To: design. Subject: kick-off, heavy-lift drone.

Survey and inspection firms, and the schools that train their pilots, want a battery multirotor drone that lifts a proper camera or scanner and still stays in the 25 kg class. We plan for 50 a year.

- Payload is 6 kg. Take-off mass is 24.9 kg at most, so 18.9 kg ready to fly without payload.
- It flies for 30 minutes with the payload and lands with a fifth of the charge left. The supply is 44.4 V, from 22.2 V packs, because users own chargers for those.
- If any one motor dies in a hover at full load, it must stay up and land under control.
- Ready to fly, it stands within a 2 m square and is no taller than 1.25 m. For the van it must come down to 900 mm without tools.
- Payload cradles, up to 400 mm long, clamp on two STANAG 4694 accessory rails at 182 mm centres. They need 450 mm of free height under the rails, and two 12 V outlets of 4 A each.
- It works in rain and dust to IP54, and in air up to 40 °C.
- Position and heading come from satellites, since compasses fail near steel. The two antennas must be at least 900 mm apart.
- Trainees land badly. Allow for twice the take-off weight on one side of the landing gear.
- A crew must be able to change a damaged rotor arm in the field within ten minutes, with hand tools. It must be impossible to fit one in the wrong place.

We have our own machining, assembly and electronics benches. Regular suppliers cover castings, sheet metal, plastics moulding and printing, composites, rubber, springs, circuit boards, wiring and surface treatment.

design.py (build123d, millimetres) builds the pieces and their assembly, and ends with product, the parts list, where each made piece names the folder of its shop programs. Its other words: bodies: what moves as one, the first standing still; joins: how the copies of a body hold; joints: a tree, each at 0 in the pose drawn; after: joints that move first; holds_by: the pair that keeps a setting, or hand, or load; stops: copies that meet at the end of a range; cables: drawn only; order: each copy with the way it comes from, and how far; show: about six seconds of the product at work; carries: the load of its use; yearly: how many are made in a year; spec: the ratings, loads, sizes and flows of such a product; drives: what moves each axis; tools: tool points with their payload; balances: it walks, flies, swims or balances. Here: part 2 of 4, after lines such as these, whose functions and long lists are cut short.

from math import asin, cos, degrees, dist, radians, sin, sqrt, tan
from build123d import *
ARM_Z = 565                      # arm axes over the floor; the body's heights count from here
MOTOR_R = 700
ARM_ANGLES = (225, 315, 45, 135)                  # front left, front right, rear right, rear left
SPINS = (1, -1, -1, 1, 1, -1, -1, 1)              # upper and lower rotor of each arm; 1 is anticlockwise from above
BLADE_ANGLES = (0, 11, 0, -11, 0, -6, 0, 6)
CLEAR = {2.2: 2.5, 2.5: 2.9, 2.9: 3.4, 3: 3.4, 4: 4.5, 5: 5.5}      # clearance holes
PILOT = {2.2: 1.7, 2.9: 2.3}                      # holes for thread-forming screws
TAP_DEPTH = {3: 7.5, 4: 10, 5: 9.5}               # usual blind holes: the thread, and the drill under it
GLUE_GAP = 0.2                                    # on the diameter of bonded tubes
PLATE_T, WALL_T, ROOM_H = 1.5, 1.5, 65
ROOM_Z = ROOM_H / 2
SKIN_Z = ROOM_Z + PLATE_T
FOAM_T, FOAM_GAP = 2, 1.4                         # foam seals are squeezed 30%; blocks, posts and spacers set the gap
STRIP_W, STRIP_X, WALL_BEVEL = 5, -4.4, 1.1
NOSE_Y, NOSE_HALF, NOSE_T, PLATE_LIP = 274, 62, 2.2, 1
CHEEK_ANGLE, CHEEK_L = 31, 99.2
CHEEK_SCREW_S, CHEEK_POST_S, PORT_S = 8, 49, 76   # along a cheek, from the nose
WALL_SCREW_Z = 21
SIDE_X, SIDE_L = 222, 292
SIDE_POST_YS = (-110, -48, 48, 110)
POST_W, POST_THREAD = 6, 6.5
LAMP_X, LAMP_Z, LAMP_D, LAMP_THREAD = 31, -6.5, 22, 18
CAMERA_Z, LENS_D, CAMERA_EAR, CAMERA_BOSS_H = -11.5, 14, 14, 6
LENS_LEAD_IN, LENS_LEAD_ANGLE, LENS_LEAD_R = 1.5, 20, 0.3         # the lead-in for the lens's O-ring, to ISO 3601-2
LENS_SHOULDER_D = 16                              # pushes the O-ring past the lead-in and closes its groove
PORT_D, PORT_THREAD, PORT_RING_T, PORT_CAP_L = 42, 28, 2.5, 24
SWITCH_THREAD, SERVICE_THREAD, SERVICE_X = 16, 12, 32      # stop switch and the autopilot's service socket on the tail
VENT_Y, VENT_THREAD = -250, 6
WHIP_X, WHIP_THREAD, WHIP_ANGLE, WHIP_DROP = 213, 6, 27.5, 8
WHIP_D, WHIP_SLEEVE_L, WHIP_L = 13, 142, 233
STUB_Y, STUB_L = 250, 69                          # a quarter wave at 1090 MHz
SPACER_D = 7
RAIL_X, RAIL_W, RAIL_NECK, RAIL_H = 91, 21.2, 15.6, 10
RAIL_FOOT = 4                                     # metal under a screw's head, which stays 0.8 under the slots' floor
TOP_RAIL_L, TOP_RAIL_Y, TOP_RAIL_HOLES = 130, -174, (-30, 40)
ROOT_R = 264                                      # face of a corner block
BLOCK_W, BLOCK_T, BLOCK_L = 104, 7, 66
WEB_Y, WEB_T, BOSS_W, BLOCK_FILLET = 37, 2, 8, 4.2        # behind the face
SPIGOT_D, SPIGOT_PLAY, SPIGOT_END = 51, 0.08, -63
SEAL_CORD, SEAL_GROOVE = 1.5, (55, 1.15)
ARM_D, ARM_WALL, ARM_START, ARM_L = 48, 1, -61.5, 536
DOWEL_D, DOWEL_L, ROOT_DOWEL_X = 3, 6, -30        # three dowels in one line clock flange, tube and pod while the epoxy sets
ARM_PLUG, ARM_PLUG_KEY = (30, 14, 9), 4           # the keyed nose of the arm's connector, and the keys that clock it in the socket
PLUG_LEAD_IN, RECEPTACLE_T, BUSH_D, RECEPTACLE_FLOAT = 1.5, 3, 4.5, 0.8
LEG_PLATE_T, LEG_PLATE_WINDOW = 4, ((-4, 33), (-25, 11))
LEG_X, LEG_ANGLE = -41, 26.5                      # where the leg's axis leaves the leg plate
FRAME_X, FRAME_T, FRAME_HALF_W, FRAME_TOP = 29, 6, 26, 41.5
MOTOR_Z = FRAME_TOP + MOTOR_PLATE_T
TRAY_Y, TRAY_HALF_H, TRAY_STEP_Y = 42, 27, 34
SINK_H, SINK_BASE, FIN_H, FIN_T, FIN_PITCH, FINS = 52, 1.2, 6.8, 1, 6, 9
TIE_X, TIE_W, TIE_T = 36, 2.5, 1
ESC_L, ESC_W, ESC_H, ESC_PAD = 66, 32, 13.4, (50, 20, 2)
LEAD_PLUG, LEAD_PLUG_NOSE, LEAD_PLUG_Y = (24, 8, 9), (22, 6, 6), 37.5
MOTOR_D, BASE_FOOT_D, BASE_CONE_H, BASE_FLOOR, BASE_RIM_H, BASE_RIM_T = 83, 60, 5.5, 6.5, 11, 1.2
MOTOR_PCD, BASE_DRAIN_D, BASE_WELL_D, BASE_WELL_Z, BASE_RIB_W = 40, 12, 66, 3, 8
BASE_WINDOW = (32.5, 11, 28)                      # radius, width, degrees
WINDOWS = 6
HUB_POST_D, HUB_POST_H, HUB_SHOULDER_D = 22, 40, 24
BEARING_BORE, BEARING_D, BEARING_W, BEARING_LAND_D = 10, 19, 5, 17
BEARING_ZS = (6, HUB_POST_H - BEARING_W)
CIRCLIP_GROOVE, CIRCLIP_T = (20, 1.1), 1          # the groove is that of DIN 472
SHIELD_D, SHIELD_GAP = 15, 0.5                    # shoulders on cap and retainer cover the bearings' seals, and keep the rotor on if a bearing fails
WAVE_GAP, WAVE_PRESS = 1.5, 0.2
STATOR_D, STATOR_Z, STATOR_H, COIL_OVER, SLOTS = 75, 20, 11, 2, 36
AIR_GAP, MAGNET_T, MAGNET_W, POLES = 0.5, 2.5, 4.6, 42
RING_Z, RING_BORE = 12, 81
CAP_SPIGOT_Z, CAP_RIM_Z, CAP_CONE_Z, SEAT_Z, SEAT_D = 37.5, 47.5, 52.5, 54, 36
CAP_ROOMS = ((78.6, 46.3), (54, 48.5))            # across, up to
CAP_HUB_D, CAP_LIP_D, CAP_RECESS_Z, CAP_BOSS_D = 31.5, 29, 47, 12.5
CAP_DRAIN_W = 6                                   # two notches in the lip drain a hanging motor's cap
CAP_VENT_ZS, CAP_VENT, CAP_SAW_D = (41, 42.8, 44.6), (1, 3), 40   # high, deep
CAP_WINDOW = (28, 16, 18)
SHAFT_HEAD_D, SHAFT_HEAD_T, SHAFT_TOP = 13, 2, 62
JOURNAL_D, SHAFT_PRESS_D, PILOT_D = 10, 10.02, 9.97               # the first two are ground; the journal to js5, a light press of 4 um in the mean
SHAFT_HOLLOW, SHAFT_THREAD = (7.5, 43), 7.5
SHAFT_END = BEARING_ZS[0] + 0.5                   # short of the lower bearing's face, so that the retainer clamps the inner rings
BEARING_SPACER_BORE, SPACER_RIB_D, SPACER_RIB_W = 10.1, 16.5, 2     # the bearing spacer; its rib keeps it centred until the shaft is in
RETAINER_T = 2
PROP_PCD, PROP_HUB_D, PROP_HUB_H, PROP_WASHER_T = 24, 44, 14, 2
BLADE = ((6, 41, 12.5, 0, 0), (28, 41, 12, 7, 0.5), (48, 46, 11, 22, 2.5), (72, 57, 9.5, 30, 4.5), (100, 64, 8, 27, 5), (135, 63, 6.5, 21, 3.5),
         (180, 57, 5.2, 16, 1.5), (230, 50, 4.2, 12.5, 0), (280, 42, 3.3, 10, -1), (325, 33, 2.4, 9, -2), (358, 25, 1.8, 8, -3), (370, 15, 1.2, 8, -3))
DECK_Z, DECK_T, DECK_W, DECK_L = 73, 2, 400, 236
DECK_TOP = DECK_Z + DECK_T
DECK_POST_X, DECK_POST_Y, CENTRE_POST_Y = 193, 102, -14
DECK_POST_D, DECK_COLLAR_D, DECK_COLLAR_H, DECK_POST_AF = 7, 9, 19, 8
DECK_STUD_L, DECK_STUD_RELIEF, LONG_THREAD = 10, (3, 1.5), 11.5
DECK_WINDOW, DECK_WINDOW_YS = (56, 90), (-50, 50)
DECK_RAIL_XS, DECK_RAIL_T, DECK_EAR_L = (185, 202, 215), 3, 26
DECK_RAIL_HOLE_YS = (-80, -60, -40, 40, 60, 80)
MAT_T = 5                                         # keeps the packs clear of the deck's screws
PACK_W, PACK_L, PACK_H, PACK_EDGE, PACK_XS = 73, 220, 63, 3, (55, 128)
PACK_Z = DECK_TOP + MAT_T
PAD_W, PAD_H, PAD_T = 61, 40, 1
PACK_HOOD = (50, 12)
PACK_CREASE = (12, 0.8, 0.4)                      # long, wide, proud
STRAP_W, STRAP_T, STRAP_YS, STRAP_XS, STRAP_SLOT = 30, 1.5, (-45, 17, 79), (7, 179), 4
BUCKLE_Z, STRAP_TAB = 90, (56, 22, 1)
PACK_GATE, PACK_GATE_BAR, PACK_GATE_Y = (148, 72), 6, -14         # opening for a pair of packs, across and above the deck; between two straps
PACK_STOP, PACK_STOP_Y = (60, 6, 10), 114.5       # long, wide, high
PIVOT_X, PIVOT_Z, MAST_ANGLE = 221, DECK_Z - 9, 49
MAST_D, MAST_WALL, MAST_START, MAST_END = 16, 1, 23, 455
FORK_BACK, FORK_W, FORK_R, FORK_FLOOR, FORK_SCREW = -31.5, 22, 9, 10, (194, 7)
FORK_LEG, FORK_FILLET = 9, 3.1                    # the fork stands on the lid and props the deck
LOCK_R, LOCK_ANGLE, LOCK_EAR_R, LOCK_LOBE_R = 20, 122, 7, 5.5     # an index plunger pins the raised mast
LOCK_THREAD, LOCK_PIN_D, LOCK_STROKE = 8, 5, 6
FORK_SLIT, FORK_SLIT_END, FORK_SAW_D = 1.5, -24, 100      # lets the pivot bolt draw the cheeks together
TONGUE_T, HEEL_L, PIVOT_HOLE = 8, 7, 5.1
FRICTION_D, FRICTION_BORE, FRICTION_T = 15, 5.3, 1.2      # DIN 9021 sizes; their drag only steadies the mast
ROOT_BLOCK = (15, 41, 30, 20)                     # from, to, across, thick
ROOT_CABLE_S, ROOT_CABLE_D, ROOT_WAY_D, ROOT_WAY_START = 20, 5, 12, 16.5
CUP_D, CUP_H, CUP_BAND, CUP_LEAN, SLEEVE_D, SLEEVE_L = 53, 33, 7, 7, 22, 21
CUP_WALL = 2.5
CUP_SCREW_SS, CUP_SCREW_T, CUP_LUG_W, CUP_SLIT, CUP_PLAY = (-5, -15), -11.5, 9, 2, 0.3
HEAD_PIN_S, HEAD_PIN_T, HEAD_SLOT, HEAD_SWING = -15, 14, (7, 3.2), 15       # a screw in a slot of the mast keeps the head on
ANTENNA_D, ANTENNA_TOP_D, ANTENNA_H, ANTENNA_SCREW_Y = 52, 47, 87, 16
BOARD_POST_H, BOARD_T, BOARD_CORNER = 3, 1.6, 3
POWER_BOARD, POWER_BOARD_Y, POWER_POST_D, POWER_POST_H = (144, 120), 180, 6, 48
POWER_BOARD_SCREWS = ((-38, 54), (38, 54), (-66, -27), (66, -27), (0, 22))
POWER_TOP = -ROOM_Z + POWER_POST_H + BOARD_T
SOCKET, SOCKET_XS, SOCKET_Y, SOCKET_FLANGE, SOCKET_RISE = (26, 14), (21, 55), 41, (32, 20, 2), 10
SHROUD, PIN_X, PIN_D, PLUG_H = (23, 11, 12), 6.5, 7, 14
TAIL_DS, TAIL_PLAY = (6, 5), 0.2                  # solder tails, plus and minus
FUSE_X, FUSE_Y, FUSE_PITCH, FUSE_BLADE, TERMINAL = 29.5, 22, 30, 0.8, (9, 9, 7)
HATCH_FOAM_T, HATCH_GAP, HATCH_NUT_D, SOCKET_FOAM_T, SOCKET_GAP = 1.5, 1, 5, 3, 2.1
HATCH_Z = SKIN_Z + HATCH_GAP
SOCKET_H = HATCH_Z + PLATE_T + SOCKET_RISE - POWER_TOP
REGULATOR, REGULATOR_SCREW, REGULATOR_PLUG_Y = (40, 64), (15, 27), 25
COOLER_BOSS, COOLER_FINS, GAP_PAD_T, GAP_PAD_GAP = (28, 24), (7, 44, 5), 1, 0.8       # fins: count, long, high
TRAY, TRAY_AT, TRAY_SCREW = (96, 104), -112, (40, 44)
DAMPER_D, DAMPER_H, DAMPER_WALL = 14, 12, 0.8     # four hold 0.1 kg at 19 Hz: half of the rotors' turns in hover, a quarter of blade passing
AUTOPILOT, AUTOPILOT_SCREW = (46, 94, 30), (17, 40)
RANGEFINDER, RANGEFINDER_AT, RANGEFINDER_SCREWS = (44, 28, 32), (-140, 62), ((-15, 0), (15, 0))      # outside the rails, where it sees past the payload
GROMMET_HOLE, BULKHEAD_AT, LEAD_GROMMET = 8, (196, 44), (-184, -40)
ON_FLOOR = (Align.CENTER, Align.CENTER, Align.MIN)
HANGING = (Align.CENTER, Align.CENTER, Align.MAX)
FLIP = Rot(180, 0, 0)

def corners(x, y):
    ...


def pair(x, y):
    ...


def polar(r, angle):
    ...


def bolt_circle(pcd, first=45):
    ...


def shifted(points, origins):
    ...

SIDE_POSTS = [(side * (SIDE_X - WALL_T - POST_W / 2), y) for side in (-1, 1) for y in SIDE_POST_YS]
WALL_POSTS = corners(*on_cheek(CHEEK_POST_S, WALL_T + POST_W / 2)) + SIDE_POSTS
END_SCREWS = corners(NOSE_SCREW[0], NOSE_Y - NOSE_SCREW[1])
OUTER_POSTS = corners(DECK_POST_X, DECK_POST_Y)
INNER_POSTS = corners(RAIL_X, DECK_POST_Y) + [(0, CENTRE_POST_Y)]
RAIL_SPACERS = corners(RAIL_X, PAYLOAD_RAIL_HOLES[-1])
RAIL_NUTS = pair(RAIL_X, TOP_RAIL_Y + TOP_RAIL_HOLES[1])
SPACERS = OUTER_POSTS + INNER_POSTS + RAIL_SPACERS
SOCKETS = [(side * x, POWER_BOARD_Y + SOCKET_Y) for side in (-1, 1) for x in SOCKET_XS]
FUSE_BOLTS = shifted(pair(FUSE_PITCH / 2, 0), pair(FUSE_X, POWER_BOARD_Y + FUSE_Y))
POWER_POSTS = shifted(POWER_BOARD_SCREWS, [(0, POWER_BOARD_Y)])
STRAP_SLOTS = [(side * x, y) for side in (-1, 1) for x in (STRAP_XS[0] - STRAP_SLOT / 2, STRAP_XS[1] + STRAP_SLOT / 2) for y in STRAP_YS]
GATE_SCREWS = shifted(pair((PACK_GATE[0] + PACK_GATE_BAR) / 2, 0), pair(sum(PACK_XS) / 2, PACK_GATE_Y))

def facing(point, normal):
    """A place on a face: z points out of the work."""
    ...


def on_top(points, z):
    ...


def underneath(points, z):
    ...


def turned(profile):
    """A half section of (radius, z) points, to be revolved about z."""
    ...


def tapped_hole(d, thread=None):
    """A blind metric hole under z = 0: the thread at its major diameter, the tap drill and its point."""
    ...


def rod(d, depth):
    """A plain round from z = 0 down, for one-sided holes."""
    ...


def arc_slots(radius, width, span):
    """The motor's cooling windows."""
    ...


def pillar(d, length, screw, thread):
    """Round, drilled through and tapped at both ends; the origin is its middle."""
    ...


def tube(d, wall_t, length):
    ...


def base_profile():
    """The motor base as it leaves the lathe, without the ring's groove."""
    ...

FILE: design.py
def base_well():
    """The sunk floor round the post and the four ribs that take the motor's screws."""
    hub = HUB_SHOULDER_D / 2 + 0.5
    with BuildSketch() as well:
        Circle(hub)
        for angle in (45, 135):
            SlotCenterToCenter(MOTOR_PCD, BASE_RIB_W, rotation=angle)
        fillet([v for v in well.vertices() if abs(Vector(v).length - hub) < 0.01 and abs(v.Y) > 1], BLOCK_FILLET)
    with BuildSketch() as floor:
        Circle(BASE_WELL_D / 2)
        add(well.sketch, mode=Mode.SUBTRACT)
    return floor.sketch


def make_motor_base():
    windows, well = arc_slots(*BASE_WINDOW), base_well()
    with BuildPart() as base:
        revolve(turned(base_profile()), Axis.Z)
        with Locations((0, 0, BEARING_ZS[0])):
            Cylinder(CIRCLIP_GROOVE[0] / 2, CIRCLIP_GROOVE[1], align=HANGING, mode=Mode.SUBTRACT)
        with BuildSketch(Plane.XY.offset(BASE_FLOOR)):
            Circle(MOTOR_D / 2 - 0.5 - BASE_RIM_T)
            Circle(HUB_SHOULDER_D / 2, mode=Mode.SUBTRACT)
        extrude(amount=BASE_RIM_H, mode=Mode.SUBTRACT)
        extrude(Pos(0, 0, BASE_WELL_Z) * well, BASE_FLOOR, dir=(0, 0, 1), mode=Mode.SUBTRACT)
        extrude(windows, BASE_FLOOR, dir=(0, 0, 1), mode=Mode.SUBTRACT)
        with Locations(bolt_circle(MOTOR_PCD)):
            Hole(4 / 2)
        with Locations(bolt_circle(MOTOR_PCD, 0)):
            Hole(BASE_DRAIN_D / 2)
    return base.part


def cap_profile():
    """The rotor cap as it leaves the lathe."""
    bore, spigot, rim, head = BEARING_BORE / 2, RING_BORE / 2 - 0.03, MOTOR_D / 2, SHAFT_HEAD_D / 2 + 0.1
    return [(bore, HUB_POST_H), (CAP_BOSS_D / 2 + 1, HUB_POST_H), (CAP_BOSS_D / 2 + 1, CAP_SPIGOT_Z), (spigot - 0.4, CAP_SPIGOT_Z), (spigot, CAP_SPIGOT_Z + 0.4), (spigot, HUB_POST_H),
            (rim, HUB_POST_H), (rim, CAP_RIM_Z), (SEAT_D / 2, CAP_CONE_Z), (SEAT_D / 2, SEAT_Z), (head, SEAT_Z), (head, SEAT_Z - SHAFT_HEAD_T), (bore + 0.5, SEAT_Z - SHAFT_HEAD_T),
            (bore, SEAT_Z - SHAFT_HEAD_T - 0.5)]


def make_rotor_cap():
    windows = arc_slots(*CAP_WINDOW)
    with BuildPart() as cap:
        revolve(turned(cap_profile()), Axis.Z)
        for across, ceiling in CAP_ROOMS:
            with BuildSketch():
                Circle(across / 2)
                Circle(CAP_HUB_D / 2, mode=Mode.SUBTRACT)
            extrude(amount=ceiling, mode=Mode.SUBTRACT)
        with BuildSketch([Plane.XY.offset(z) for z in CAP_VENT_ZS]):
            with PolarLocations((MOTOR_D + CAP_SAW_D) / 2 - CAP_VENT[1], WINDOWS, 180 / WINDOWS):
                Circle(CAP_SAW_D / 2)
        extrude(amount=CAP_VENT[0], mode=Mode.SUBTRACT)
        for boss, ceiling in ((CAP_BOSS_D, HUB_POST_H + SHIELD_GAP), (SHIELD_D, CAP_RECESS_Z)):
            with BuildSketch():                                     # leaves a lip round the upper bearing
                Circle(CAP_LIP_D / 2)
                Circle(boss / 2, mode=Mode.SUBTRACT)
            extrude(amount=ceiling, mode=Mode.SUBTRACT)
        with Locations(pair(CAP_HUB_D / 2, 0)):
            Box(CAP_DRAIN_W, CAP_DRAIN_W, CAP_RECESS_Z, align=ON_FLOOR, mode=Mode.SUBTRACT)
        extrude(windows, SEAT_Z, dir=(0, 0, 1), mode=Mode.SUBTRACT)
        with Locations(bolt_circle(PROP_PCD)):
            Hole(4 / 2)
    return cap.part


def shaft_profile():
    journal, press, head, pilot = JOURNAL_D / 2, SHAFT_PRESS_D / 2, SHAFT_HEAD_D / 2, PILOT_D / 2
    low, neck = SHAFT_END, SEAT_Z - SHAFT_HEAD_T
    return [(0, low), (journal - 0.4, low), (journal, low + 0.4), (journal, HUB_POST_H), (press, HUB_POST_H + 0.5), (press, neck), (head, neck), (head, SEAT_Z - 0.2),
            (pilot, SEAT_Z - 0.2), (pilot, SHAFT_TOP - 0.6), (pilot - 0.6, SHAFT_TOP), (0, SHAFT_TOP)]


def make_shaft():
    m4, (d, depth) = tapped_hole(4, SHAFT_THREAD), SHAFT_HOLLOW
    with BuildPart() as shaft:
        revolve(turned(shaft_profile()), Axis.Z)
        revolve(turned([(0, SHAFT_TOP), (d / 2, SHAFT_TOP), (d / 2, SHAFT_TOP - depth), (0, SHAFT_TOP - depth - d / 2 * tan(radians(20)))]), Axis.Z, mode=Mode.SUBTRACT)
        with Locations(Pos(0, 0, SHAFT_END) * FLIP):
            add(m4, mode=Mode.SUBTRACT)
    return shaft.part


def bearing_spacer_profile():
    bore, hub, rib, top = BEARING_SPACER_BORE / 2, CAP_BOSS_D / 2, SPACER_RIB_D / 2, BEARING_ZS[1] - BEARING_ZS[0] - BEARING_W
    return [(bore, 0), (hub, 0), (hub, SPACER_RIB_W), (rib, SPACER_RIB_W), (rib, 2 * SPACER_RIB_W), (hub, 2 * SPACER_RIB_W), (hub, top), (bore + 0.5, top), (bore, top - 0.5)]


def make_bearing_spacer():
    with BuildPart() as spacer:
        revolve(turned(bearing_spacer_profile()), Axis.Z)
    return spacer.part


def make_retainer():
    """z = 0 bears on the lower bearing's inner ring."""
    hole, boss, rim = CLEAR[4] / 2, CAP_BOSS_D / 2, SHIELD_D / 2
    with BuildPart() as retainer:
        revolve(turned([(hole, 0), (boss, 0), (boss, SHIELD_GAP), (rim, SHIELD_GAP), (rim, RETAINER_T), (hole, RETAINER_T)]), Axis.Z)
    return retainer.part


def make_prop_washer():
    with BuildPart() as washer:
        Cylinder(SEAT_D / 2, PROP_WASHER_T, align=ON_FLOOR)
        Hole(BEARING_BORE / 2)
        with Locations(bolt_circle(PROP_PCD)):
            Hole(CLEAR[4] / 2)
    return washer.part


# ================================================================ battery deck
def make_deck():
    with BuildPart() as deck:
        with BuildSketch():
            RectangleRounded(DECK_W, DECK_L, 4)
            with Locations(STRAP_SLOTS):
                SlotOverall(STRAP_W + STRAP_SLOT + 1, STRAP_SLOT, rotation=90, mode=Mode.SUBTRACT)
            with Locations([(side * x, y) for side in (-1, 1) for x in PACK_XS for y in DECK_WINDOW_YS]):
                RectangleRounded(*DECK_WINDOW, 10, mode=Mode.SUBTRACT)
        extrude(amount=DECK_T)
        with Locations(OUTER_POSTS + INNER_POSTS + corners(*FORK_SCREW)):
            Hole(CLEAR[4] / 2)
        with Locations(GATE_SCREWS):
            Hole(CLEAR[3] / 2)
    return deck.part


def deck_post_profile():
    """From the stud's end to the top; z = 0 is the shoulder."""
    collar, top = DECK_COLLAR_D / 2, DECK_Z - SKIN_Z
    return [(1.5, -DECK_STUD_L), (2, 0.5 - DECK_STUD_L), (2, 0), (collar, 0), (collar, DECK_COLLAR_H), (DECK_POST_D / 2, DECK_COLLAR_H + 2), (DECK_POST_D / 2, top)]


def make_deck_post():
    m4, top = tapped_hole(4, LONG_THREAD), DECK_Z - SKIN_Z
    with BuildPart() as post:
        revolve(turned([(0, -DECK_STUD_L), *deck_post_profile(), (0, top)]), Axis.Z)
        with BuildSketch():
            Circle(DECK_COLLAR_D)
            Circle(DECK_STUD_RELIEF[0] / 2, mode=Mode.SUBTRACT)
        extrude(amount=-DECK_STUD_RELIEF[1], mode=Mode.SUBTRACT)
        with Locations(on_top(pair(DECK_POST_AF, 0), DECK_COLLAR_H - 7)):       # spanner flats
            Box(DECK_POST_AF, DECK_COLLAR_D, 10, align=ON_FLOOR, mode=Mode.SUBTRACT)
        with Locations((0, 0, top)):
            add(m4, mode=Mode.SUBTRACT)
    return post.part


def make_deck_rail():
    inner, outer, ear = DECK_RAIL_XS
    end = DECK_L / 2
    half = [(inner, end), (ear, end), (ear, end - DECK_EAR_L), (outer, end - DECK_EAR_L - 13)]
    with BuildPart() as strip:
        with BuildSketch() as plan:
            Polygon(*[(x - DECK_POST_X, y) for x, y in half + [(x, -y) for x, y in reversed(half)]], align=None)
            fillet(plan.vertices(), 4)
        extrude(amount=DECK_RAIL_T, dir=(0, 0, 1))
        with Locations([(0, -DECK_POST_Y), (0, DECK_POST_Y)] + [(FORK_SCREW[0] - DECK_POST_X, y) for y in (-FORK_SCREW[1], FORK_SCREW[1])]):
            Hole(CLEAR[4] / 2)
        with Locations([(0, y) for y in DECK_RAIL_HOLE_YS] + [(ear - 8 - DECK_POST_X, y) for y in (-DECK_POST_Y - 5, DECK_POST_Y + 5)]):
            Hole(4)
    return strip.part


def make_pack_mat():
    with BuildPart() as mat:
        with BuildSketch():
            RectangleRounded(2 * PACK_W - 4, PACK_L - 4, 5)
            with Locations((0, -DECK_POST_Y - 6), (0, DECK_POST_Y + 6)):        # the deck's screws stay free
                SlotOverall(24, 12, rotation=90, mode=Mode.SUBTRACT)
            with Locations([at for y in DECK_WINDOW_YS for at in pair(PACK_W / 2, y)]):
                RectangleRounded(*DECK_WINDOW, 10, mode=Mode.SUBTRACT)
        extrude(amount=MAT_T)
    return mat.part


def make_pack_gate():
    """Stands on the deck, which is z = 0; a pair of packs slides through it along y, and larger ones don't."""
    m3, (width, height) = tapped_hole(3, POST_THREAD), PACK_GATE
    with BuildPart() as gate:
        with BuildSketch(Plane.XZ):
            Rectangle(width + 2 * PACK_GATE_BAR, height + PACK_GATE_BAR, align=(Align.CENTER, Align.MIN))
            RectangleRounded(width, 2 * height, 2.5, mode=Mode.SUBTRACT)
        extrude(amount=PACK_GATE_BAR / 2, both=True)
        with Locations(underneath(pair((width + PACK_GATE_BAR) / 2, 0), 0)):
            add(m3, mode=Mode.SUBTRACT)
    return gate.part


def make_pack_stop():
    return pad(*PACK_STOP)


def pad_outline():
    """The barrel shape of a pack's end cushion."""
    with BuildSketch() as pad:
        with BuildLine():
            ThreePointArc((PAD_W / 2 - 6, -PAD_H / 2), (PAD_W / 2, 0), (PAD_W / 2 - 6, PAD_H / 2))
            Line((PAD_W / 2 - 6, PAD_H / 2), (6 - PAD_W / 2, PAD_H / 2))
            ThreePointArc((6 - PAD_W / 2, PAD_H / 2), (-PAD_W / 2, 0), (6 - PAD_W / 2, -PAD_H / 2))
            Line((6 - PAD_W / 2, -PAD_H / 2), (PAD_W / 2 - 6, -PAD_H / 2))
        make_face()
        fillet(pad.vertices(), 12)
    return pad.sketch


def make_pack_pad():
    outline = pad_outline()
    with BuildPart() as pad:
        extrude(outline, PAD_T, dir=(0, 0, 1))
    return pad.part


# ================================================================ antenna masts
def make_mast_fork():
    """The pivot runs along y through the origin; the deck lies on its back, and its leg stands on the lid."""
    m4, (lx, lz), foot, gap = tapped_hole(4), polar(LOCK_R, LOCK_ANGLE), SKIN_Z - PIVOT_Z, TONGUE_T + 2 * FRICTION_T
    screws = [(FORK_SCREW[0] - PIVOT_X, y) for y in (-FORK_SCREW[1], FORK_SCREW[1])]
    (ux, uz), leg = polar(1, LOCK_ANGLE - 90 + degrees(asin((FORK_R - LOCK_EAR_R) / LOCK_R))), FORK_BACK + FORK_LEG
    with BuildPart() as fork:
        with BuildSketch(Plane.XZ) as side:
            with BuildLine():
                Polyline((lx - LOCK_EAR_R, lz), (lx - LOCK_EAR_R, FORK_R), (FORK_BACK, FORK_R), (FORK_BACK, foot), (leg, foot), (leg, -FORK_R), (0, -FORK_R))
                RadiusArc((0, -FORK_R), (FORK_R * ux, FORK_R * uz), -FORK_R)
                flank = Line((FORK_R * ux, FORK_R * uz), (lx + LOCK_EAR_R * ux, lz + LOCK_EAR_R * uz))
                RadiusArc(flank @ 1, (lx - LOCK_EAR_R, lz), -LOCK_EAR_R)
            make_face()
            fillet([v for v in side.vertices() if abs(abs(v.Y) - FORK_R) < 0.01 and FORK_BACK + 1 < v.X < -FORK_FLOOR], FORK_FILLET)
            Circle(PIVOT_HOLE / 2, mode=Mode.SUBTRACT)
            with Locations((lx, lz)):                               # both cheeks are tapped, so that the knob looks ahead on either side
                Circle(LOCK_THREAD / 2, mode=Mode.SUBTRACT)
        extrude(amount=FORK_W / 2, both=True)
        Box(2 * FORK_FLOOR, gap, 4 * LOCK_R, mode=Mode.SUBTRACT)
        with BuildSketch(Plane.YZ), Locations((0, HEEL_L)):         # room for the tongue's lobe
            RectangleRounded(gap, 2 * LOCK_R, BLOCK_FILLET, align=(Align.CENTER, Align.MIN))
        extrude(amount=lx - LOCK_EAR_R - FORK_FILLET, mode=Mode.SUBTRACT)
        with Locations(facing((FORK_SLIT_END + FORK_SAW_D / 2, 0, 0), (0, 1, 0))):
            Cylinder(FORK_SAW_D / 2, FORK_SLIT, mode=Mode.SUBTRACT)
        with Locations(on_top(screws, FORK_R) + underneath(screws, foot)):
            add(m4, mode=Mode.SUBTRACT)
    return fork.part


def make_mast_root():
    """The mast runs along x. Each heel of the tongue stops it against the fork's floor, one raised and one folded."""
    start, end, across, thick = ROOT_BLOCK
    tx, tz = polar(FORK_FLOOR, 180 - MAST_ANGLE)
    hx, hz = polar(HEEL_L, 90 - MAST_ANGLE)
    heel, waist, lobe = (tx + hx, -tz - hz), (start, 1 - FORK_R), polar(LOCK_R, LOCK_ANGLE - MAST_ANGLE)
    with BuildPart() as root:
        with BuildSketch(Plane.XZ) as tongue:
            with BuildLine():
                ThreePointArc((tx, -tz), (0.3 - FORK_FLOOR, 0), (tx, tz))
                Polyline((tx, tz), (tx + 2.5 * hx, tz + 2.5 * hz), (start + 2.5, across / 2), (start + 2.5, 2.5 - across / 2), (start, 2.5 - across / 2), waist, heel, (tx, -tz))
            make_face()
            with Locations(lobe):
                Circle(LOCK_LOBE_R)
            fillet([v for v in tongue.vertices() if abs(v.Y - waist[1]) < 0.01 or dist((v.X, v.Y), lobe) < LOCK_LOBE_R + 0.01], FORK_FILLET)
            Circle(PIVOT_HOLE / 2, mode=Mode.SUBTRACT)
            with Locations(lobe):
                Circle((LOCK_PIN_D + 0.1) / 2, mode=Mode.SUBTRACT)
        extrude(amount=TONGUE_T / 2, both=True)
        with BuildSketch(Plane.XZ), Locations(((start + end) / 2, 0)):
            RectangleRounded(end - start, across, 2.5)
        extrude(amount=thick / 2, both=True)
        with Locations(facing((end, 0, 0), (1, 0, 0))):
            CounterBoreHole(ROOT_WAY_D / 2, (MAST_D + GLUE_GAP) / 2, end - MAST_START, end - ROOT_WAY_START)
        with Locations(facing((ROOT_CABLE_S, 0, 0), (0, 1, 0))):
            Hole(ROOT_CABLE_D / 2)
    return root.part


def make_mast():
    stock = tube(MAST_D, MAST_WALL, MAST_END - MAST_START)
    with BuildPart() as mast:
        add(stock)
        with BuildSketch(Plane.YZ), Locations((0, MAST_END - MAST_START + HEAD_PIN_S)):
            SlotOverall(*HEAD_SLOT)
        extrude(amount=-MAST_D, mode=Mode.SUBTRACT)
    return mast.part


def bowl(rings, inset=0):
    """The antenna cup's flare through rings of (x, z, diameter), and the band above it."""
    with BuildPart() as flare:
        for x, z, d in rings:
            with BuildSketch(Plane.XY.offset(z)), Locations((x, 0)):
                Circle(d / 2 - inset)
        loft()
        with Locations((CUP_LEAN, 0, CUP_H)):
            Cylinder(CUP_D / 2 - inset, CUP_BAND, align=HANGING)
    return flare.part


def make_antenna_cup():
    """Upright on z; the origin is the end of the mast, which comes from below and -x."""
    along = Rot(0, -MAST_ANGLE, 0)
    mouth = along * facing((0, 0, 0), (1, 0, 0))
    rings = ((-4, -7, 17), (-1.5, 2, 27), (3, 14, 40), (CUP_LEAN, CUP_H - CUP_BAND, CUP_D))
    screws = [(CUP_LEAN, -ANTENNA_SCREW_Y), (CUP_LEAN, ANTENNA_SCREW_Y)]
    outside, hollow = bowl(rings), bowl(rings[1:], CUP_WALL)
    with BuildPart() as room:                                       # for the antenna's plug and the coax
        add(hollow)
        with Locations(screws):
            Cylinder(5, CUP_H, align=ON_FLOOR, mode=Mode.SUBTRACT)
    with BuildPart() as cup:
        add(outside)
        add(room.part, mode=Mode.SUBTRACT)
        with Locations(mouth):
            Cylinder(SLEEVE_D / 2, SLEEVE_L, align=HANGING)
        with BuildSketch(Plane(along * Plane.XZ.location)), Locations((sum(CUP_SCREW_SS) / 2, CUP_SCREW_T + 1.5)):
            RectangleRounded(SLEEVE_L - 2, 12, 4)
        extrude(amount=CUP_LUG_W / 2, both=True)
        with Locations(along * Pos(HEAD_PIN_S, 0, HEAD_PIN_T)):
            Cylinder(3.5, 5, align=HANGING)
            add(rod(PILOT[2.9], 7), mode=Mode.SUBTRACT)
        with Locations(mouth):
            Cylinder((MAST_D + CUP_PLAY) / 2, SLEEVE_L + 1, align=HANGING, mode=Mode.SUBTRACT)
            Cylinder(4.5, 12, align=ON_FLOOR, mode=Mode.SUBTRACT)
        with Locations(along * Pos(1, 0, 0)):
            Box(SLEEVE_L + 2, CUP_SLIT, SLEEVE_D, align=(Align.MAX, Align.CENTER, Align.MAX), mode=Mode.SUBTRACT)
        with Locations([along * facing((s, side * CUP_LUG_W / 2, CUP_SCREW_T), (0, side, 0)) for s in CUP_SCREW_SS for side in (-1, 1)]):
            Cylinder(3.3, SLEEVE_D / 2, align=ON_FLOOR, mode=Mode.SUBTRACT)
            Cylinder(CLEAR[3] / 2, CUP_LUG_W, mode=Mode.SUBTRACT)
        with Locations(underneath(screws, 0)):
            CounterBoreHole(CLEAR[3] / 2, 3.2, CUP_H - 5, CUP_H)
    return cup.part


# ================================================================ boards and their supports
def board(size, screws):
    with BuildPart() as pcb:
        with BuildSketch():
            RectangleRounded(*size, BOARD_CORNER)
            with Locations(*screws):
                Circle(3.2 / 2, mode=Mode.SUBTRACT)
        extrude(amount=BOARD_T)
    return pcb.part


def make_power_board():
    blank = board(POWER_BOARD, POWER_BOARD_SCREWS)
    with BuildPart() as pcb:
        add(blank)
        for pole, d in zip((-PIN_X, PIN_X), TAIL_DS):
            with Locations([at for x in SOCKET_XS for at in pair(x + pole, SOCKET_Y)]):
                Hole((d + TAIL_PLAY) / 2)
        with Locations(shifted(FUSE_BOLTS, [(0, -POWER_BOARD_Y)])):
            Hole((TAIL_DS[0] + TAIL_PLAY) / 2)
    return pcb.part


def make_power_post():
    return pillar(POWER_POST_D, POWER_POST_H, 3, TAP_DEPTH[3])


def make_regulator_board():
    return board(REGULATOR, corners(*REGULATOR_SCREW))


def make_regulator_sink():
    """Bonded under the floor, which is z = 0: its boss reaches up to a payload regulator, its fins stand in the rotors' wash."""
    count, length, height = COOLER_FINS
    with BuildPart() as sink:
        with BuildSketch():
            RectangleRounded(*REGULATOR, BOARD_CORNER)
            with Locations(corners(*REGULATOR_SCREW)):
                Circle(CLEAR[3] / 2, mode=Mode.SUBTRACT)
        extrude(amount=-SINK_BASE)
        with BuildSketch():
            RectangleRounded(*COOLER_BOSS, 3)
        extrude(amount=PLATE_T + BOARD_POST_H - GAP_PAD_GAP)
        with BuildSketch(Plane.XY.offset(-SINK_BASE)), GridLocations(FIN_PITCH, 0, count, 1):
            Rectangle(FIN_T, length)
        extrude(amount=-height)
    return sink.part


def make_board_post():
    return tube(SPACER_D, (SPACER_D - CLEAR[3]) / 2, BOARD_POST_H)


def make_autopilot_tray():
    with BuildPart() as tray:
        with BuildSketch():
            RectangleRounded(*TRAY, 8)
            RectangleRounded(24, 60, 6, mode=Mode.SUBTRACT)
        extrude(amount=WALL_T)
        with Locations(corners(*TRAY_SCREW) + corners(*AUTOPILOT_SCREW)):
            Hole(CLEAR[3] / 2)
    return tray.part


# ================================================================ bought parts
def make_stator():
    """11.6 cm3 of iron, 89 g, and 9.8 cm3 of coils at 58% fill, 51 g."""
    tip = STATOR_D / 2
    with BuildPart() as stator:
        with BuildSketch(Plane.XY.offset(STATOR_Z)):
            Circle(31)
            Circle(29.4, mode=Mode.SUBTRACT)
            Circle(HUB_SHOULDER_D / 2 + 0.3)
            with PolarLocations(21, WINDOWS):
                Rectangle(18, 1.4)
            with PolarLocations(33.5, SLOTS):
                Rectangle(6.4, 1.9)
            with PolarLocations(tip - 0.6, SLOTS):
                Rectangle(1, 5)
            Circle(HUB_POST_D / 2, mode=Mode.SUBTRACT)
        extrude(amount=STATOR_H)
        with BuildSketch(Plane.XY.offset(STATOR_Z - COIL_OVER)):
            with PolarLocations(33.7, SLOTS):
                Rectangle(5, 4.9)
        extrude(amount=STATOR_H + 2 * COIL_OVER)
    return stator.part


def make_magnet_ring():
    with BuildPart() as ring:
        with BuildSketch(Plane.XY.offset(RING_Z)):
            Circle(MOTOR_D / 2)
            Circle(RING_BORE / 2, mode=Mode.SUBTRACT)
        extrude(amount=HUB_POST_H - RING_Z)
        with BuildSketch(Plane.XY.offset(STATOR_Z)):
            with PolarLocations(STATOR_D / 2 + AIR_GAP, POLES):
                Rectangle(MAGNET_T + 0.2, MAGNET_W, align=(Align.MIN, Align.CENTER))
        extrude(amount=STATOR_H)
    return ring.part


def make_inner_ring():
    return tube(12.9, 1.45, BEARING_W)


def make_outer_ring():
    return tube(BEARING_D, 2.8, BEARING_W)


def make_circlip():
    ring = tube(CIRCLIP_GROOVE[0], 1.8, CIRCLIP_T)
    with BuildPart() as clip:
        add(ring)
        Box(BEARING_D, 4, 2 * CIRCLIP_T, align=(Align.MIN, Align.CENTER, Align.CENTER), mode=Mode.SUBTRACT)
    return clip.part


def make_wave_spring():
    """Three waves; the crests are drawn into the bearing that they press."""
    strip = 0.25
    rise = WAVE_GAP + WAVE_PRESS - strip
    rims = [Edge.make_spline([(*polar(r, a), rise * (1 - cos(radians(3 * a))) / 2) for a in range(0, 360, 15)], periodic=True) for r in (7.9, BEARING_D / 2 - 0.15)]
    with BuildPart() as spring:
        add(Solid.extrude(Face.make_surface_from_curves(*rims), (0, 0, strip)))
    return spring.part


def blade_section(spin, r, chord, thick, angle, rise):
    """An aerofoil across the blade at radius r; toward the hub it fills out to an oval."""
    wing = min(max((r - 25) / 60, 0), 1)
    stations = [(1 - cos(radians(a))) / 2 for a in (0, 22, 50, 90, 130, 158, 180)]
    half = [max(thick * sqrt(t * (1 - t)) * (1 + wing * (0.45 - 1.1 * t)), 0.25 * (t == 1)) for t in stations]
    camber = [0.16 * wing * chord * t * (1 - t) for t in stations]

    def point(k, side):
        u, w = chord * (0.45 + 0.05 * (1 - wing) - stations[k]), camber[k] + side * half[k] - 0.02 * wing * chord
        a = radians(angle)
        return (r, spin * (u * cos(a) - w * sin(a)), rise + u * sin(a) + w * cos(a))

    points = [point(k, 1) for k in range(6, 0, -1)] + [point(k, -1) for k in range(7)]
    return Face(Wire([Edge.make_spline(points, parameters=list(range(13))), Edge.make_line(points[-1], points[0])]))


def make_propeller(spin):
    sections = [blade_section(spin, *row) for row in BLADE]
    with BuildPart() as propeller:
        blade = loft(sections)
        add(blade.rotate(Axis.Z, 180))
        Cylinder(PROP_HUB_D / 2, PROP_HUB_H)
        Hole(BEARING_BORE / 2, PROP_HUB_H)
        with Locations(bolt_circle(PROP_PCD)):
            Hole(4.2 / 2, PROP_HUB_H)
    return propeller.part


def keyed(width, height, cut):
    """A connector's outline: one cut corner keys it."""
    w, h = width / 2, height / 2
    with BuildSketch() as outline:
        Polygon((-w, -h), (w, -h), (w, h - cut), (w - cut, h), (-w, h), align=None)
    return outline.sketch


def controller_ends():
    """Where its supply plug and its phase plug sit."""
    return [Plane((end * ESC_L / 2, 0, LEAD_PLUG_Y - TRAY_Y), (0, end, 0), (end, 0, 0)).location for end in (-1, 1)]

def make_controller():
    """Cast in resin, with a thermal pad on z = 0 and a socket in each end."""
    mouth = keyed(*LEAD_PLUG_NOSE[:2], 2)
    with BuildPart() as controller:
        with BuildSketch(Plane.XY.offset(-0.5)):
            RectangleRounded(ESC_L, ESC_W, 2)
        extrude(amount=0.5 - ESC_H)
        Box(ESC_L - 4, ESC_W - 4, 0.5, align=HANGING)
        for end in controller_ends():
            extrude(end * mouth, -LEAD_PLUG_NOSE[2] - 0.5, mode=Mode.SUBTRACT)
    return controller.part


def make_lead_plug():
    nose = keyed(*LEAD_PLUG_NOSE[:2], 2)
    with BuildPart() as plug:
        with BuildSketch():
            RectangleRounded(*LEAD_PLUG[:2], 2)
        extrude(amount=LEAD_PLUG[2])
        extrude(nose, -LEAD_PLUG_NOSE[2])
    return plug.part


def pad(length, width, thickness):
    with BuildPart() as sheet:
        Box(length, width, thickness, align=ON_FLOOR)
    return sheet.part


def make_edge_guard():
    """Covers the tube's sawn end, which is z = 0."""
    outer, inner = ARM_D / 2, ARM_D / 2 - ARM_WALL
    with BuildPart() as guard:
        revolve(turned([(inner, 0), (outer - 0.1, 0), (outer - 0.5, 1.2), (inner - 0.6, 1.2), (inner - 1, 0.5), (inner - 1, -2.5), (inner, -2.5)]), Axis.Z)
    return guard.part


def make_dowel():
    r = DOWEL_D / 2
    with BuildPart() as dowel:
        revolve(turned([(0, 0), (r - 0.3, 0), (r, 0.3), (r, DOWEL_L - 0.3), (r - 0.3, DOWEL_L), (0, DOWEL_L)]), Axis.Z)
    return dowel.part


def make_cable_tie():
    span = TRAY_Y + SINK_BASE + FIN_H - FRAME_HALF_W
    with BuildPart() as tie:
        with BuildSketch(Plane.YZ):
            with Locations((FRAME_HALF_W + span / 2, 0)):
                RectangleRounded(span + 2 * TIE_T, 2 * (TRAY_HALF_H + TIE_T), TIE_T + 0.5)
                Rectangle(span, 2 * TRAY_HALF_H, mode=Mode.SUBTRACT)
            with Locations((TRAY_Y + 3, TRAY_HALF_H + 2)):
                Rectangle(4.5, 3.5)
        extrude(amount=TIE_W / 2, both=True)
    return tie.part


def o_ring(bore):
    with BuildPart() as seal:
        Torus((bore + SEAL_CORD) / 2, SEAL_CORD / 2)
    return seal.part


def make_arm_plug():
    """In the arm's inner end; z = 0 is the end of the socket. The nose stays 1.5 short of the mouth's floor."""
    width, height, depth = ARM_PLUG
    mouth, shank, rim = keyed(width + 0.2, height + 0.2, 4), ARM_D / 2 - ARM_WALL - 0.1, SPIGOT_D / 2 - 0.5
    with BuildPart() as plug:
        revolve(turned([(0, -2), (rim, -2), (rim, 0), (shank, 0), (shank, 11), (shank - 1, 12), (0, 12)]), Axis.Z)
        extrude(Pos(0, 0, -2) * mouth, depth + 0.5, dir=(0, 0, 1), mode=Mode.SUBTRACT)
        chamfer(plug.faces().sort_by(Axis.Z)[0].inner_wires()[0].edges(), PLUG_LEAD_IN)
        with Locations((0, -shank), (0, shank)):
            Box(ARM_PLUG_KEY - 0.1, 4, ARM_START - SPIGOT_END - 0.2, align=ON_FLOOR)
    return plug.part


def make_arm_receptacle():
    """On the back of the corner block, which is z = 0; it floats on two bushes."""
    nose = keyed(*ARM_PLUG[:2], 4)
    with BuildPart() as receptacle:
        with BuildSketch():
            RectangleRounded(2 * WEB_Y + 12, 18, 3)
            with Locations(pair(WEB_Y, 0)):
                Circle(BUSH_D / 2 + RECEPTACLE_FLOAT, mode=Mode.SUBTRACT)
        extrude(amount=-RECEPTACLE_T)
        Box(ARM_PLUG[0], ARM_PLUG[1], 8, align=HANGING)
        extrude(nose, ARM_PLUG[2], dir=(0, 0, 1))
        chamfer(receptacle.faces().sort_by(Axis.Z)[-1].edges(), PLUG_LEAD_IN)
    return receptacle.part


def make_float_bush():
    """Stands on the corner block; its head keeps the receptacle without clamping it."""
    grip = RECEPTACLE_T + 0.1
    with BuildPart() as bush:
        revolve(turned([(1.6, 0), (BUSH_D / 2, 0), (BUSH_D / 2, grip), (4.5, grip), (4.5, RECEPTACLE_T + 1), (1.6, RECEPTACLE_T + 1)]), Axis.Z)
    return bush.part


def make_pack():
    with BuildPart() as pack:
        Box(PACK_W, PACK_L, PACK_H, align=ON_FLOOR)
        fillet(pack.edges(), PACK_EDGE)
        with BuildSketch(Plane.XZ.offset(-PACK_L / 2)):             # the leads leave under this hood
            with Locations((0, PACK_H)):
                SlotOverall(*PACK_HOOD)
        extrude(amount=12)
        with BuildSketch([Plane.XZ.offset(y) for y in (PACK_L / 2, -PACK_L / 2 - PACK_CREASE[2])]):      # the mitred folds of its sleeve
            for x, z in corners(PACK_W / 2 - 7.5, PACK_H / 2 - 7.5):
                with Locations((x, PACK_H / 2 + z)):
                    Rectangle(*PACK_CREASE[:2], rotation=45 if x * z > 0 else -45)
        extrude(amount=PACK_CREASE[2])
    return pack.part


def strap_path(out):
    """Round a pair of packs and through the deck, out from what it lies on."""
    (inner, outer), top = STRAP_XS, PACK_Z + PACK_H + out
    return [(inner - out, DECK_Z - out), (outer + out, DECK_Z - out), (outer + out, DECK_TOP), (PACK_XS[1] + PACK_W / 2 + out, top), (PACK_XS[0] - PACK_W / 2 - out, top), (inner - out, DECK_TOP)]


def make_strap():
    foot, top = (Vector(x, 0, z) for x, z in strap_path(STRAP_T)[2:4])
    down = (foot - top).normalized()
    with BuildPart() as strap:
        with BuildSketch(Plane.XZ) as loop:
            Polygon(*strap_path(STRAP_T), align=None)
            fillet(loop.vertices().group_by(Axis.Y)[-1], PACK_EDGE + STRAP_T)
            Polygon(*strap_path(0), align=None, mode=Mode.SUBTRACT)
            fillet([v for v in loop.vertices() if abs(v.Y - PACK_Z - PACK_H) < 0.01], PACK_EDGE)
        extrude(amount=STRAP_W / 2, both=True)
        with BuildSketch(Plane(top + down * (STRAP_TAB[0] / 2 + 5), down, (-down.Z, 0, down.X))):       # the pull tab on its free end
            SlotOverall(*STRAP_TAB[:2])
        extrude(amount=STRAP_TAB[2])
    return strap.part


def make_buckle():
    with BuildPart() as buckle:
        with BuildSketch():
            RectangleRounded(STRAP_T + 3, STRAP_W + 4, 1.5)
            Rectangle(STRAP_T, STRAP_W, mode=Mode.SUBTRACT)
        extrude(amount=11, both=True)
        Box(10, STRAP_W - 2, 14, mode=Mode.SUBTRACT)
    return buckle.part


def make_pack_socket():
    """Soldered into the power board, which is z = 0. Its pins stand in a keyed shroud, and its flange seals under the hatch."""
    mouth = keyed(*SHROUD[:2], 3)
    with BuildPart() as socket:
        with BuildSketch():
            RectangleRounded(*SOCKET, 2)
        extrude(amount=SOCKET_H)
        with BuildSketch(Plane.XY.offset(HATCH_Z - SOCKET_GAP - POWER_TOP)):
            RectangleRounded(*SOCKET_FLANGE[:2], 5)
        extrude(amount=-SOCKET_FLANGE[2])
        extrude(Pos(0, 0, SOCKET_H) * mouth, -SHROUD[2], mode=Mode.SUBTRACT)
        for x, d in zip((-PIN_X, PIN_X), TAIL_DS):
            with Locations((x, 0, SOCKET_H - SHROUD[2])):
                Cylinder(PIN_D / 2, SHROUD[2] - 2, align=ON_FLOOR)
            with Locations((x, 0, 0)):
                Cylinder(d / 2, BOARD_T + 1, align=HANGING)
    return socket.part


def make_pack_plug():
    """The live half: its contacts lie sunk in the nose."""
    nose = keyed(SHROUD[0] - 0.2, SHROUD[1] - 0.2, 3)
    with BuildPart() as plug:
        with BuildSketch():
            RectangleRounded(*SOCKET, 4)
        extrude(amount=PLUG_H)
        extrude(nose, 0.5 - SHROUD[2])
        chamfer(plug.faces().sort_by(Axis.Z)[0].edges(), 0.6)
        with Locations(on_top(pair(PIN_X, 0), -1)):
            add(rod(PIN_D - 0.02, SHROUD[2]), mode=Mode.SUBTRACT)
    return plug.part


def make_fuse_terminal():
    with BuildPart() as terminal:
        Box(*TERMINAL, align=ON_FLOOR)
        Cylinder(TAIL_DS[0] / 2, BOARD_T + 1, align=HANGING)
        with Locations((0, 0, TERMINAL[2])):
            add(rod(5, TERMINAL[2]), mode=Mode.SUBTRACT)
    return terminal.part


def make_string_fuse():
    with BuildPart() as fuse:
        with BuildSketch():
            RectangleRounded(FUSE_PITCH + 11, 12, 2)
            with Locations(pair(FUSE_PITCH / 2, 0)):
                Circle(CLEAR[5] / 2, mode=Mode.SUBTRACT)
        extrude(amount=FUSE_BLADE)
        Box(16, 12, 8)
    return fuse.part


def make_hatch_nut():
    """Its head lies on the lid, which is z = 0, and sets the gasket's gap."""
    r = HATCH_NUT_D / 2
    with BuildPart() as insert:
        revolve(turned([(0, -6), (r, -6), (r, 0), (4, 0), (4, HATCH_GAP), (1.5, HATCH_GAP), (1.5, -5), (0, -5)]), Axis.Z)
    return insert.part


def make_plunger_body():
    """Screwed into a cheek of the fork, whose face is z = 0."""
    hexagon, pin = nut(LOCK_THREAD, 10, 3), LOCK_PIN_D / 2 + 0.02
    with BuildPart() as body:
        revolve(turned([(pin, -5), (LOCK_THREAD / 2, -5), (LOCK_THREAD / 2, 8), (1.55, 8), (1.55, LOCK_STROKE - 3), (pin, LOCK_STROKE - 3)]), Axis.Z)
        add(hexagon)
    return body.part


def make_plunger_pin():
    r, tip = LOCK_PIN_D / 2, -5 - LOCK_STROKE
    with BuildPart() as pin:
        revolve(turned([(0, tip), (r - 0.6, tip), (r, tip + 0.6), (r, -3), (1.5, -3), (1.5, 8), (5, 8), (4.5, 12), (7, 15), (7, 17.5), (5, 19), (0, 19.5)]), Axis.Z)
    return pin.part


def make_antenna():
    with BuildPart() as antenna:
        Cone(ANTENNA_D / 2, ANTENNA_TOP_D / 2, ANTENNA_H, align=ON_FLOOR)
        fillet(antenna.faces().sort_by(Axis.Z)[-1].edges(), 2.5)
        Cylinder(3.5, 10, align=HANGING)
        with Locations(underneath([(0, -ANTENNA_SCREW_Y), (0, ANTENNA_SCREW_Y)], 0)):
            add(rod(3, 7), mode=Mode.SUBTRACT)
    return antenna.part


def make_whip():
    """Hangs from z = 0 and leans out to +x at its knuckle."""
    r = WHIP_D / 2
    with BuildPart() as whip:
        revolve(turned([(0, 0), (r - 0.5, 0), (r, -20), (r - 0.7, -WHIP_SLEEVE_L + 3), (4, -WHIP_SLEEVE_L - 2), (2.5, 2 - WHIP_L), (1.5, -WHIP_L), (0, -WHIP_L)]), Axis.Z)
    with BuildPart() as antenna:
        with Locations(Pos(0, 0, -WHIP_DROP) * Rot(0, -WHIP_ANGLE, 0)):
            add(whip.part)
        Cylinder(r + 0.5, WHIP_DROP + 4, align=HANGING)
        Cylinder(WHIP_THREAD / 2, 9, align=ON_FLOOR)
    return antenna.part


def panel_part(outside, thread, reach):
    """A round fitting on a panel at z = 0: its half section outside, and a threaded neck behind."""
    with BuildPart() as fitting:
        revolve(turned([(0, -reach), (thread / 2, -reach), (thread / 2, 0), *outside]), Axis.Z)
    return fitting.part


def make_lamp():
    return panel_part([(LAMP_D / 2, 0), (LAMP_D / 2, 1.5), (LAMP_D / 2 - 1.5, 2), (LAMP_D / 2 - 2.5, 2), (4, -2), (3, -0.5), (0, 0.5)], LAMP_THREAD, 16)


def make_port():
    return panel_part([(PORT_D / 2, 0), (PORT_D / 2, PORT_RING_T), (PORT_THREAD / 2, PORT_RING_T), (PORT_THREAD / 2, PORT_RING_T + 10), (11, PORT_RING_T + 10), (11, 3), (0, 3)], PORT_THREAD, 9)


def make_stop_switch():
    return panel_part([(9.5, 0), (9.5, 2), (6, 2), (6, 3.5), (0, 3.5)], SWITCH_THREAD, 20)


def make_service_socket():
    return panel_part([(8, 0), (8, 5), (7, 6), (0, 6)], SERVICE_THREAD, 14)


def make_stub_antenna():
    return panel_part([(5, 0), (5, 14), (3.5, 18), (3, STUB_L - 2), (1.5, STUB_L), (0, STUB_L)], WHIP_THREAD, 9)


def make_bulkhead():
    return panel_part([(4.5, 0), (4.5, 2), (3.2, 2), (3.2, 9), (0, 9)], WHIP_THREAD, 9)


def make_vent():
    return panel_part([(4.5, 0), (4.5, 10), (3.5, 11), (0, 11)], VENT_THREAD, 8)


def make_port_cap():
    with BuildPart() as cap:
        revolve(turned([(PORT_THREAD / 2, 0), (19, 0), (19, PORT_CAP_L - 8), (16, PORT_CAP_L - 5), (15, PORT_CAP_L), (11, PORT_CAP_L), (11, PORT_CAP_L - 2), (4, PORT_CAP_L - 2),
                        (4, PORT_CAP_L), (0, PORT_CAP_L), (0, 11), (PORT_THREAD / 2, 11)]), Axis.Z)
        with BuildSketch(Plane.XY.offset(3)):
            with PolarLocations(20, 12):
                Circle(2.2)
        extrude(amount=PORT_CAP_L, mode=Mode.SUBTRACT)
    return cap.part


def make_camera():
    """Its ears lie on the nose's bosses at z = 0; the lens points to +z."""
    with BuildPart() as camera:
        Box(19, 19, 12, align=HANGING)
        with BuildSketch():
            SlotCenterToCenter(2 * CAMERA_EAR, 7)
            with Locations(pair(CAMERA_EAR, 0)):
                Circle(2.5 / 2, mode=Mode.SUBTRACT)
        extrude(amount=-4.5)
        Cylinder(LENS_SHOULDER_D / 2, LENS_LEAD_IN, align=ON_FLOOR)
        Cylinder(LENS_D / 2, CAMERA_BOSS_H + NOSE_T + 0.5, align=ON_FLOOR)
    return camera.part


def cased(size, screws):
    """A cased module that stands on z = 0, with M3 holes in its underside."""
    with BuildPart() as case:
        with BuildSketch():
            RectangleRounded(*size[:2], 5)
        extrude(amount=size[2])
        chamfer(case.faces().sort_by(Axis.Z)[-1].edges(), 1)
        with Locations(underneath(screws, 0)):
            add(rod(3, 7), mode=Mode.SUBTRACT)
    return case.part


def make_autopilot():
    carrier = cased((*AUTOPILOT[:2], 16), corners(*AUTOPILOT_SCREW))
    with BuildPart() as autopilot:
        add(carrier)
        with Locations((0, 0, 8)):
            Box(38, 38, AUTOPILOT[2] - 8, align=ON_FLOOR)
        with Locations(on_top(corners(10, 28) + corners(10, 38), 16)):
            Box(14, 4.5, 5, align=HANGING, mode=Mode.SUBTRACT)
    return autopilot.part


def make_rangefinder():
    case = cased(RANGEFINDER, RANGEFINDER_SCREWS)
    with BuildPart() as rangefinder:
        add(case)
        with Locations(on_top(pair(10, 0), RANGEFINDER[2])):
            add(rod(17, 3), mode=Mode.SUBTRACT)
    return rangefinder.part


def make_damper():
    """A hollow ball with a tapped foot and a stud."""
    r, foot, top = DAMPER_D / 2, 3, DAMPER_H - 1
    middle = (foot + top) / 2
    with BuildPart() as damper:
        with BuildSketch(Plane.XZ):
            with BuildLine():
                Polyline((4, foot), (4, 0), (1.5, 0), (1.5, foot + DAMPER_WALL), (3.8, foot + DAMPER_WALL))
                ThreePointArc((3.8, foot + DAMPER_WALL), (r - DAMPER_WALL, middle), (3.8, top - DAMPER_WALL))
                Polyline((3.8, top - DAMPER_WALL), (0, top - DAMPER_WALL), (0, DAMPER_H + 7), (1.5, DAMPER_H + 7), (1.5, DAMPER_H), (4, DAMPER_H), (4, top))
                ThreePointArc((4, top), (r, middle), (4, foot))
            make_face()
        revolve(axis=Axis.Z)
    return damper.part


def make_grommet():
    r = GROMMET_HOLE / 2
    with BuildPart() as grommet:
        revolve(turned([(2.25, -1.5), (r + 0.5, -1.5), (r + 1, 0), (r, 0), (r, PLATE_T), (r + 2, PLATE_T), (r + 1.5, PLATE_T + 1.5), (2.25, PLATE_T + 1.5)]), Axis.Z)
    return grommet.part


def make_coax_bush():
    r = ROOT_CABLE_D / 2 + 0.15
    with BuildPart() as bush:
        revolve(turned([(1, -5), (r - 0.4, -5), (r, -4), (r, 0), (4, 0), (3.5, 1.5), (1, 1.5)]), Axis.Z)
    return bush.part


def screw(head, d, length, key=0):
    """Bears on z = 0; head is the half section above the shank."""
    with BuildPart() as fastener:
        revolve(turned([(0, -length), (d * 0.38, -length), (d / 2, d * 0.12 - length), *head]), Axis.Z)
        if key:
            with BuildSketch(Plane.XY.offset(head[-1][1])):
                RegularPolygon(key / 2, 6, major_radius=False)
            extrude(amount=-d * 0.4, mode=Mode.SUBTRACT)
    return fastener.part


def cap_screw(d, length):
    r, key = {3: (2.75, 2.5), 4: (3.5, 3), 5: (4.25, 4)}[d]
    return screw([(d / 2, 0), (r, 0), (r, d * 0.9), (r * 0.9, d), (0, d)], d, length, key)


def button_screw(d, length):
    r = d * 0.95
    return screw([(d / 2, 0), (r, 0), (r, d * 0.08), (r * 0.8, d * 0.35), (r * 0.45, d * 0.55), (0, d * 0.55)], d, length, {2.5: 1.5, 3: 2, 4: 2.5, 5: 3}[d])


def sunk_screw(d, length):
    return screw([(d / 2, -d * 0.62), (d * 1.12, 0), (0, 0)], d, length, {3: 2, 4: 2.5}[d])


def tapping_screw(d, length):
    r = d * 0.95
    return screw([(d / 2, 0), (r, 0), (r, d * 0.48), (r * 0.65, d * 0.83), (0, d * 0.83)], d, length)


def nut(d, across, height):
    with BuildPart() as hexagon:
        with BuildSketch():
            RegularPolygon(across / 2, 6, major_radius=False)
            Circle(d / 2, mode=Mode.SUBTRACT)
        extrude(amount=height)
    return hexagon.part


# ================================================================ where everything goes
BODY = Pos(0, 0, ARM_Z)
CORNERS = [BODY * Rot(0, 0, angle) * Pos(ROOT_R, 0, 0) for angle in ARM_ANGLES]
ROOTS = [corner * (Location() if spin > 0 else FLIP) for corner, spin in zip(CORNERS, SPINS[::2])]      # turned over for rotors of the other hand
PODS = [corner * Pos(MOTOR_R - ROOT_R, 0, 0) for corner in CORNERS]
STATIONS = [pod * side for pod in PODS for side in (Location(), FLIP)]        # a motor on +z, its controller on +y
MOTORS = [station * Pos(0, 0, MOTOR_Z) for station in STATIONS]
ROTORS = [motor * Rot(0, 0, angle * (-1) ** k) for k, (motor, angle) in enumerate(zip(MOTORS, BLADE_ANGLES))]
PROPS = [rotor * Pos(0, 0, SEAT_Z + PROP_HUB_H / 2) * Rot(180 * (k % 2), 0, 0) for k, rotor in enumerate(ROTORS)]
LEGS = [corner * Pos(LEG_X, 0, -SKIN_Z - LEG_PLATE_T) * Rot(0, -LEG_ANGLE, 0) for corner in CORNERS]
LEG_FRONTS = (1, -1, -1, 1)                                                   # the side of each leg that looks ahead
SIDES = [BODY * Rot(0, 0, angle) for angle in (180, 0)]                       # left, right
FORKS = [side * Pos(PIVOT_X, 0, PIVOT_Z) for side in SIDES]
MASTS = [fork * Rot(0, -MAST_ANGLE, 0) for fork in FORKS]
HEADS = [mast * Pos(MAST_END, 0, 0) * Rot(0, MAST_ANGLE, 0) for mast in MASTS]
MAST_FRONTS = (1, -1)
LOCKS = [fork * Rot(0, -LOCK_ANGLE, 0) * facing((LOCK_R, way * FORK_W / 2, 0), (0, way, 0)) for fork, way in zip(FORKS, MAST_FRONTS)]
CHEEKS = [BODY * Plane((sx * NOSE_HALF, sy * NOSE_Y), (sx * cos(radians(CHEEK_ANGLE)), -sy * sin(radians(CHEEK_ANGLE)), 0),
                       (sx * sin(radians(CHEEK_ANGLE)), sy * cos(radians(CHEEK_ANGLE)), 0)).location for sx, sy in corners(1, 1)]
SIDE_WALLS = [side * Plane((SIDE_X, -SIDE_L / 2), (0, 1, 0), (1, 0, 0)).location for side in SIDES]
NOSE, TAIL = (BODY * Rot(0, 0, angle) * Pos(0, -NOSE_Y, 0) for angle in (0, 180))
CAMERA = NOSE * Plane((0, NOSE_T + CAMERA_BOSS_H, CAMERA_Z), (1, 0, 0), (0, -1, 0)).location
OUTWARD = Plane.YZ.location                                                   # lays a piece's z along the arm
FLANK = Plane((0, 0, 0), (1, 0, 0), (0, 1, 0)).location                       # lays a piece on a pod's flank
AHEAD = Plane.XZ.location
SINKS = [station * FLANK * Pos(0, 0, TRAY_Y) for station in STATIONS]
SHROUDS = [BODY * Pos(x, y, POWER_TOP) * Rot(0, 0, 180 * (x < 0)) for x, y in SOCKETS]      # plus lies toward the middle
TRAY_Z = DAMPER_H - ROOM_Z
PACKS = [(side * x, 0) for side in (-1, 1) for x in PACK_XS]
STRAPS = [BODY * Pos(0, y, 0) * Rot(0, 0, angle) for angle in (180, 0) for y in STRAP_YS]
STRAP_LEAN = (PACK_XS[0] - PACK_W / 2 - STRAP_XS[0]) / (PACK_Z + PACK_H + STRAP_T - DECK_TOP)


def each(frames, places):
    return [frame * place for frame in frames for place in places]


def above(points, z):
    return each([BODY], on_top(points, z))


def below(points, z):
    return each([BODY], underneath(points, z))


def screw_pairs(xs):
    return on_top([(x, y) for x in xs for y in (-WALL_SCREW_Z, WALL_SCREW_Z)], 0)


at = {
    "Bottom plate": above([(0, 0)], -SKIN_Z),
    "Top plate": above([(0, 0)], ROOM_Z),
    "Body gasket": above([(0, 0)], -ROOM_Z) + above([(0, 0)], ROOM_Z - FOAM_T),
    "Side wall": each(SIDE_WALLS, [Pos(0, 0, -WALL_T) * FLIP]),
    "Front cheek": CHEEKS[:2],
    "Rear cheek": CHEEKS[2:],
    "Nose": [NOSE],
    "Tail": [TAIL],
    "Wall post": each(CHEEKS, [Pos(CHEEK_POST_S, 0, -WALL_T - POST_W / 2) * Rot(90, 0, 90)]) + above(SIDE_POSTS, 0),
    "Spacer": above(SPACERS, 0),
    "Top rail": above(pair(RAIL_X, TOP_RAIL_Y), SKIN_Z),
    "Payload rail": below(pair(RAIL_X, 0), -SKIN_Z),
    "Floor screw": below(WALL_POSTS + POWER_POSTS, -SKIN_Z),
    "Lid screw": above(WALL_POSTS, SKIN_Z),
    "Wall screw": each(CHEEKS, screw_pairs([CHEEK_POST_S])) + each(SIDE_WALLS, screw_pairs([SIDE_L / 2 + y for y in SIDE_POST_YS])),
    "Panel screw": below(END_SCREWS, -SKIN_Z) + each(CHEEKS, screw_pairs([CHEEK_SCREW_S])) + above(END_SCREWS, SKIN_Z),
    "Spacer screw": below(OUTER_POSTS + INNER_POSTS[4:], -SKIN_Z) + above(RAIL_SPACERS[2:], SKIN_Z),
    "Payload rail screw": below(INNER_POSTS[:4] + RAIL_SPACERS, -SKIN_Z - RAIL_FOOT),
    "Top rail screw": above(RAIL_NUTS + RAIL_SPACERS[:2], SKIN_Z + RAIL_FOOT),
    "Top rail nut": below(RAIL_NUTS, ROOM_Z),

    "Corner block": ROOTS,
    "Joint strip": each(CORNERS, [Pos(STRIP_X, 0, 0) * Rot(angle, 0, 0) * Pos(0, 0, BLOCK_W / 2) for angle in (90, -90)])
    + each(CHEEKS, [Pos(STRIP_W / 2 + 0.2, 0, -WALL_T - FOAM_GAP)]),
    "Cap bar": each(CORNERS, [Pos(0, 0, SKIN_Z)]),
    "Leg plate": each(CORNERS, [Pos(0, 0, -SKIN_Z)]),
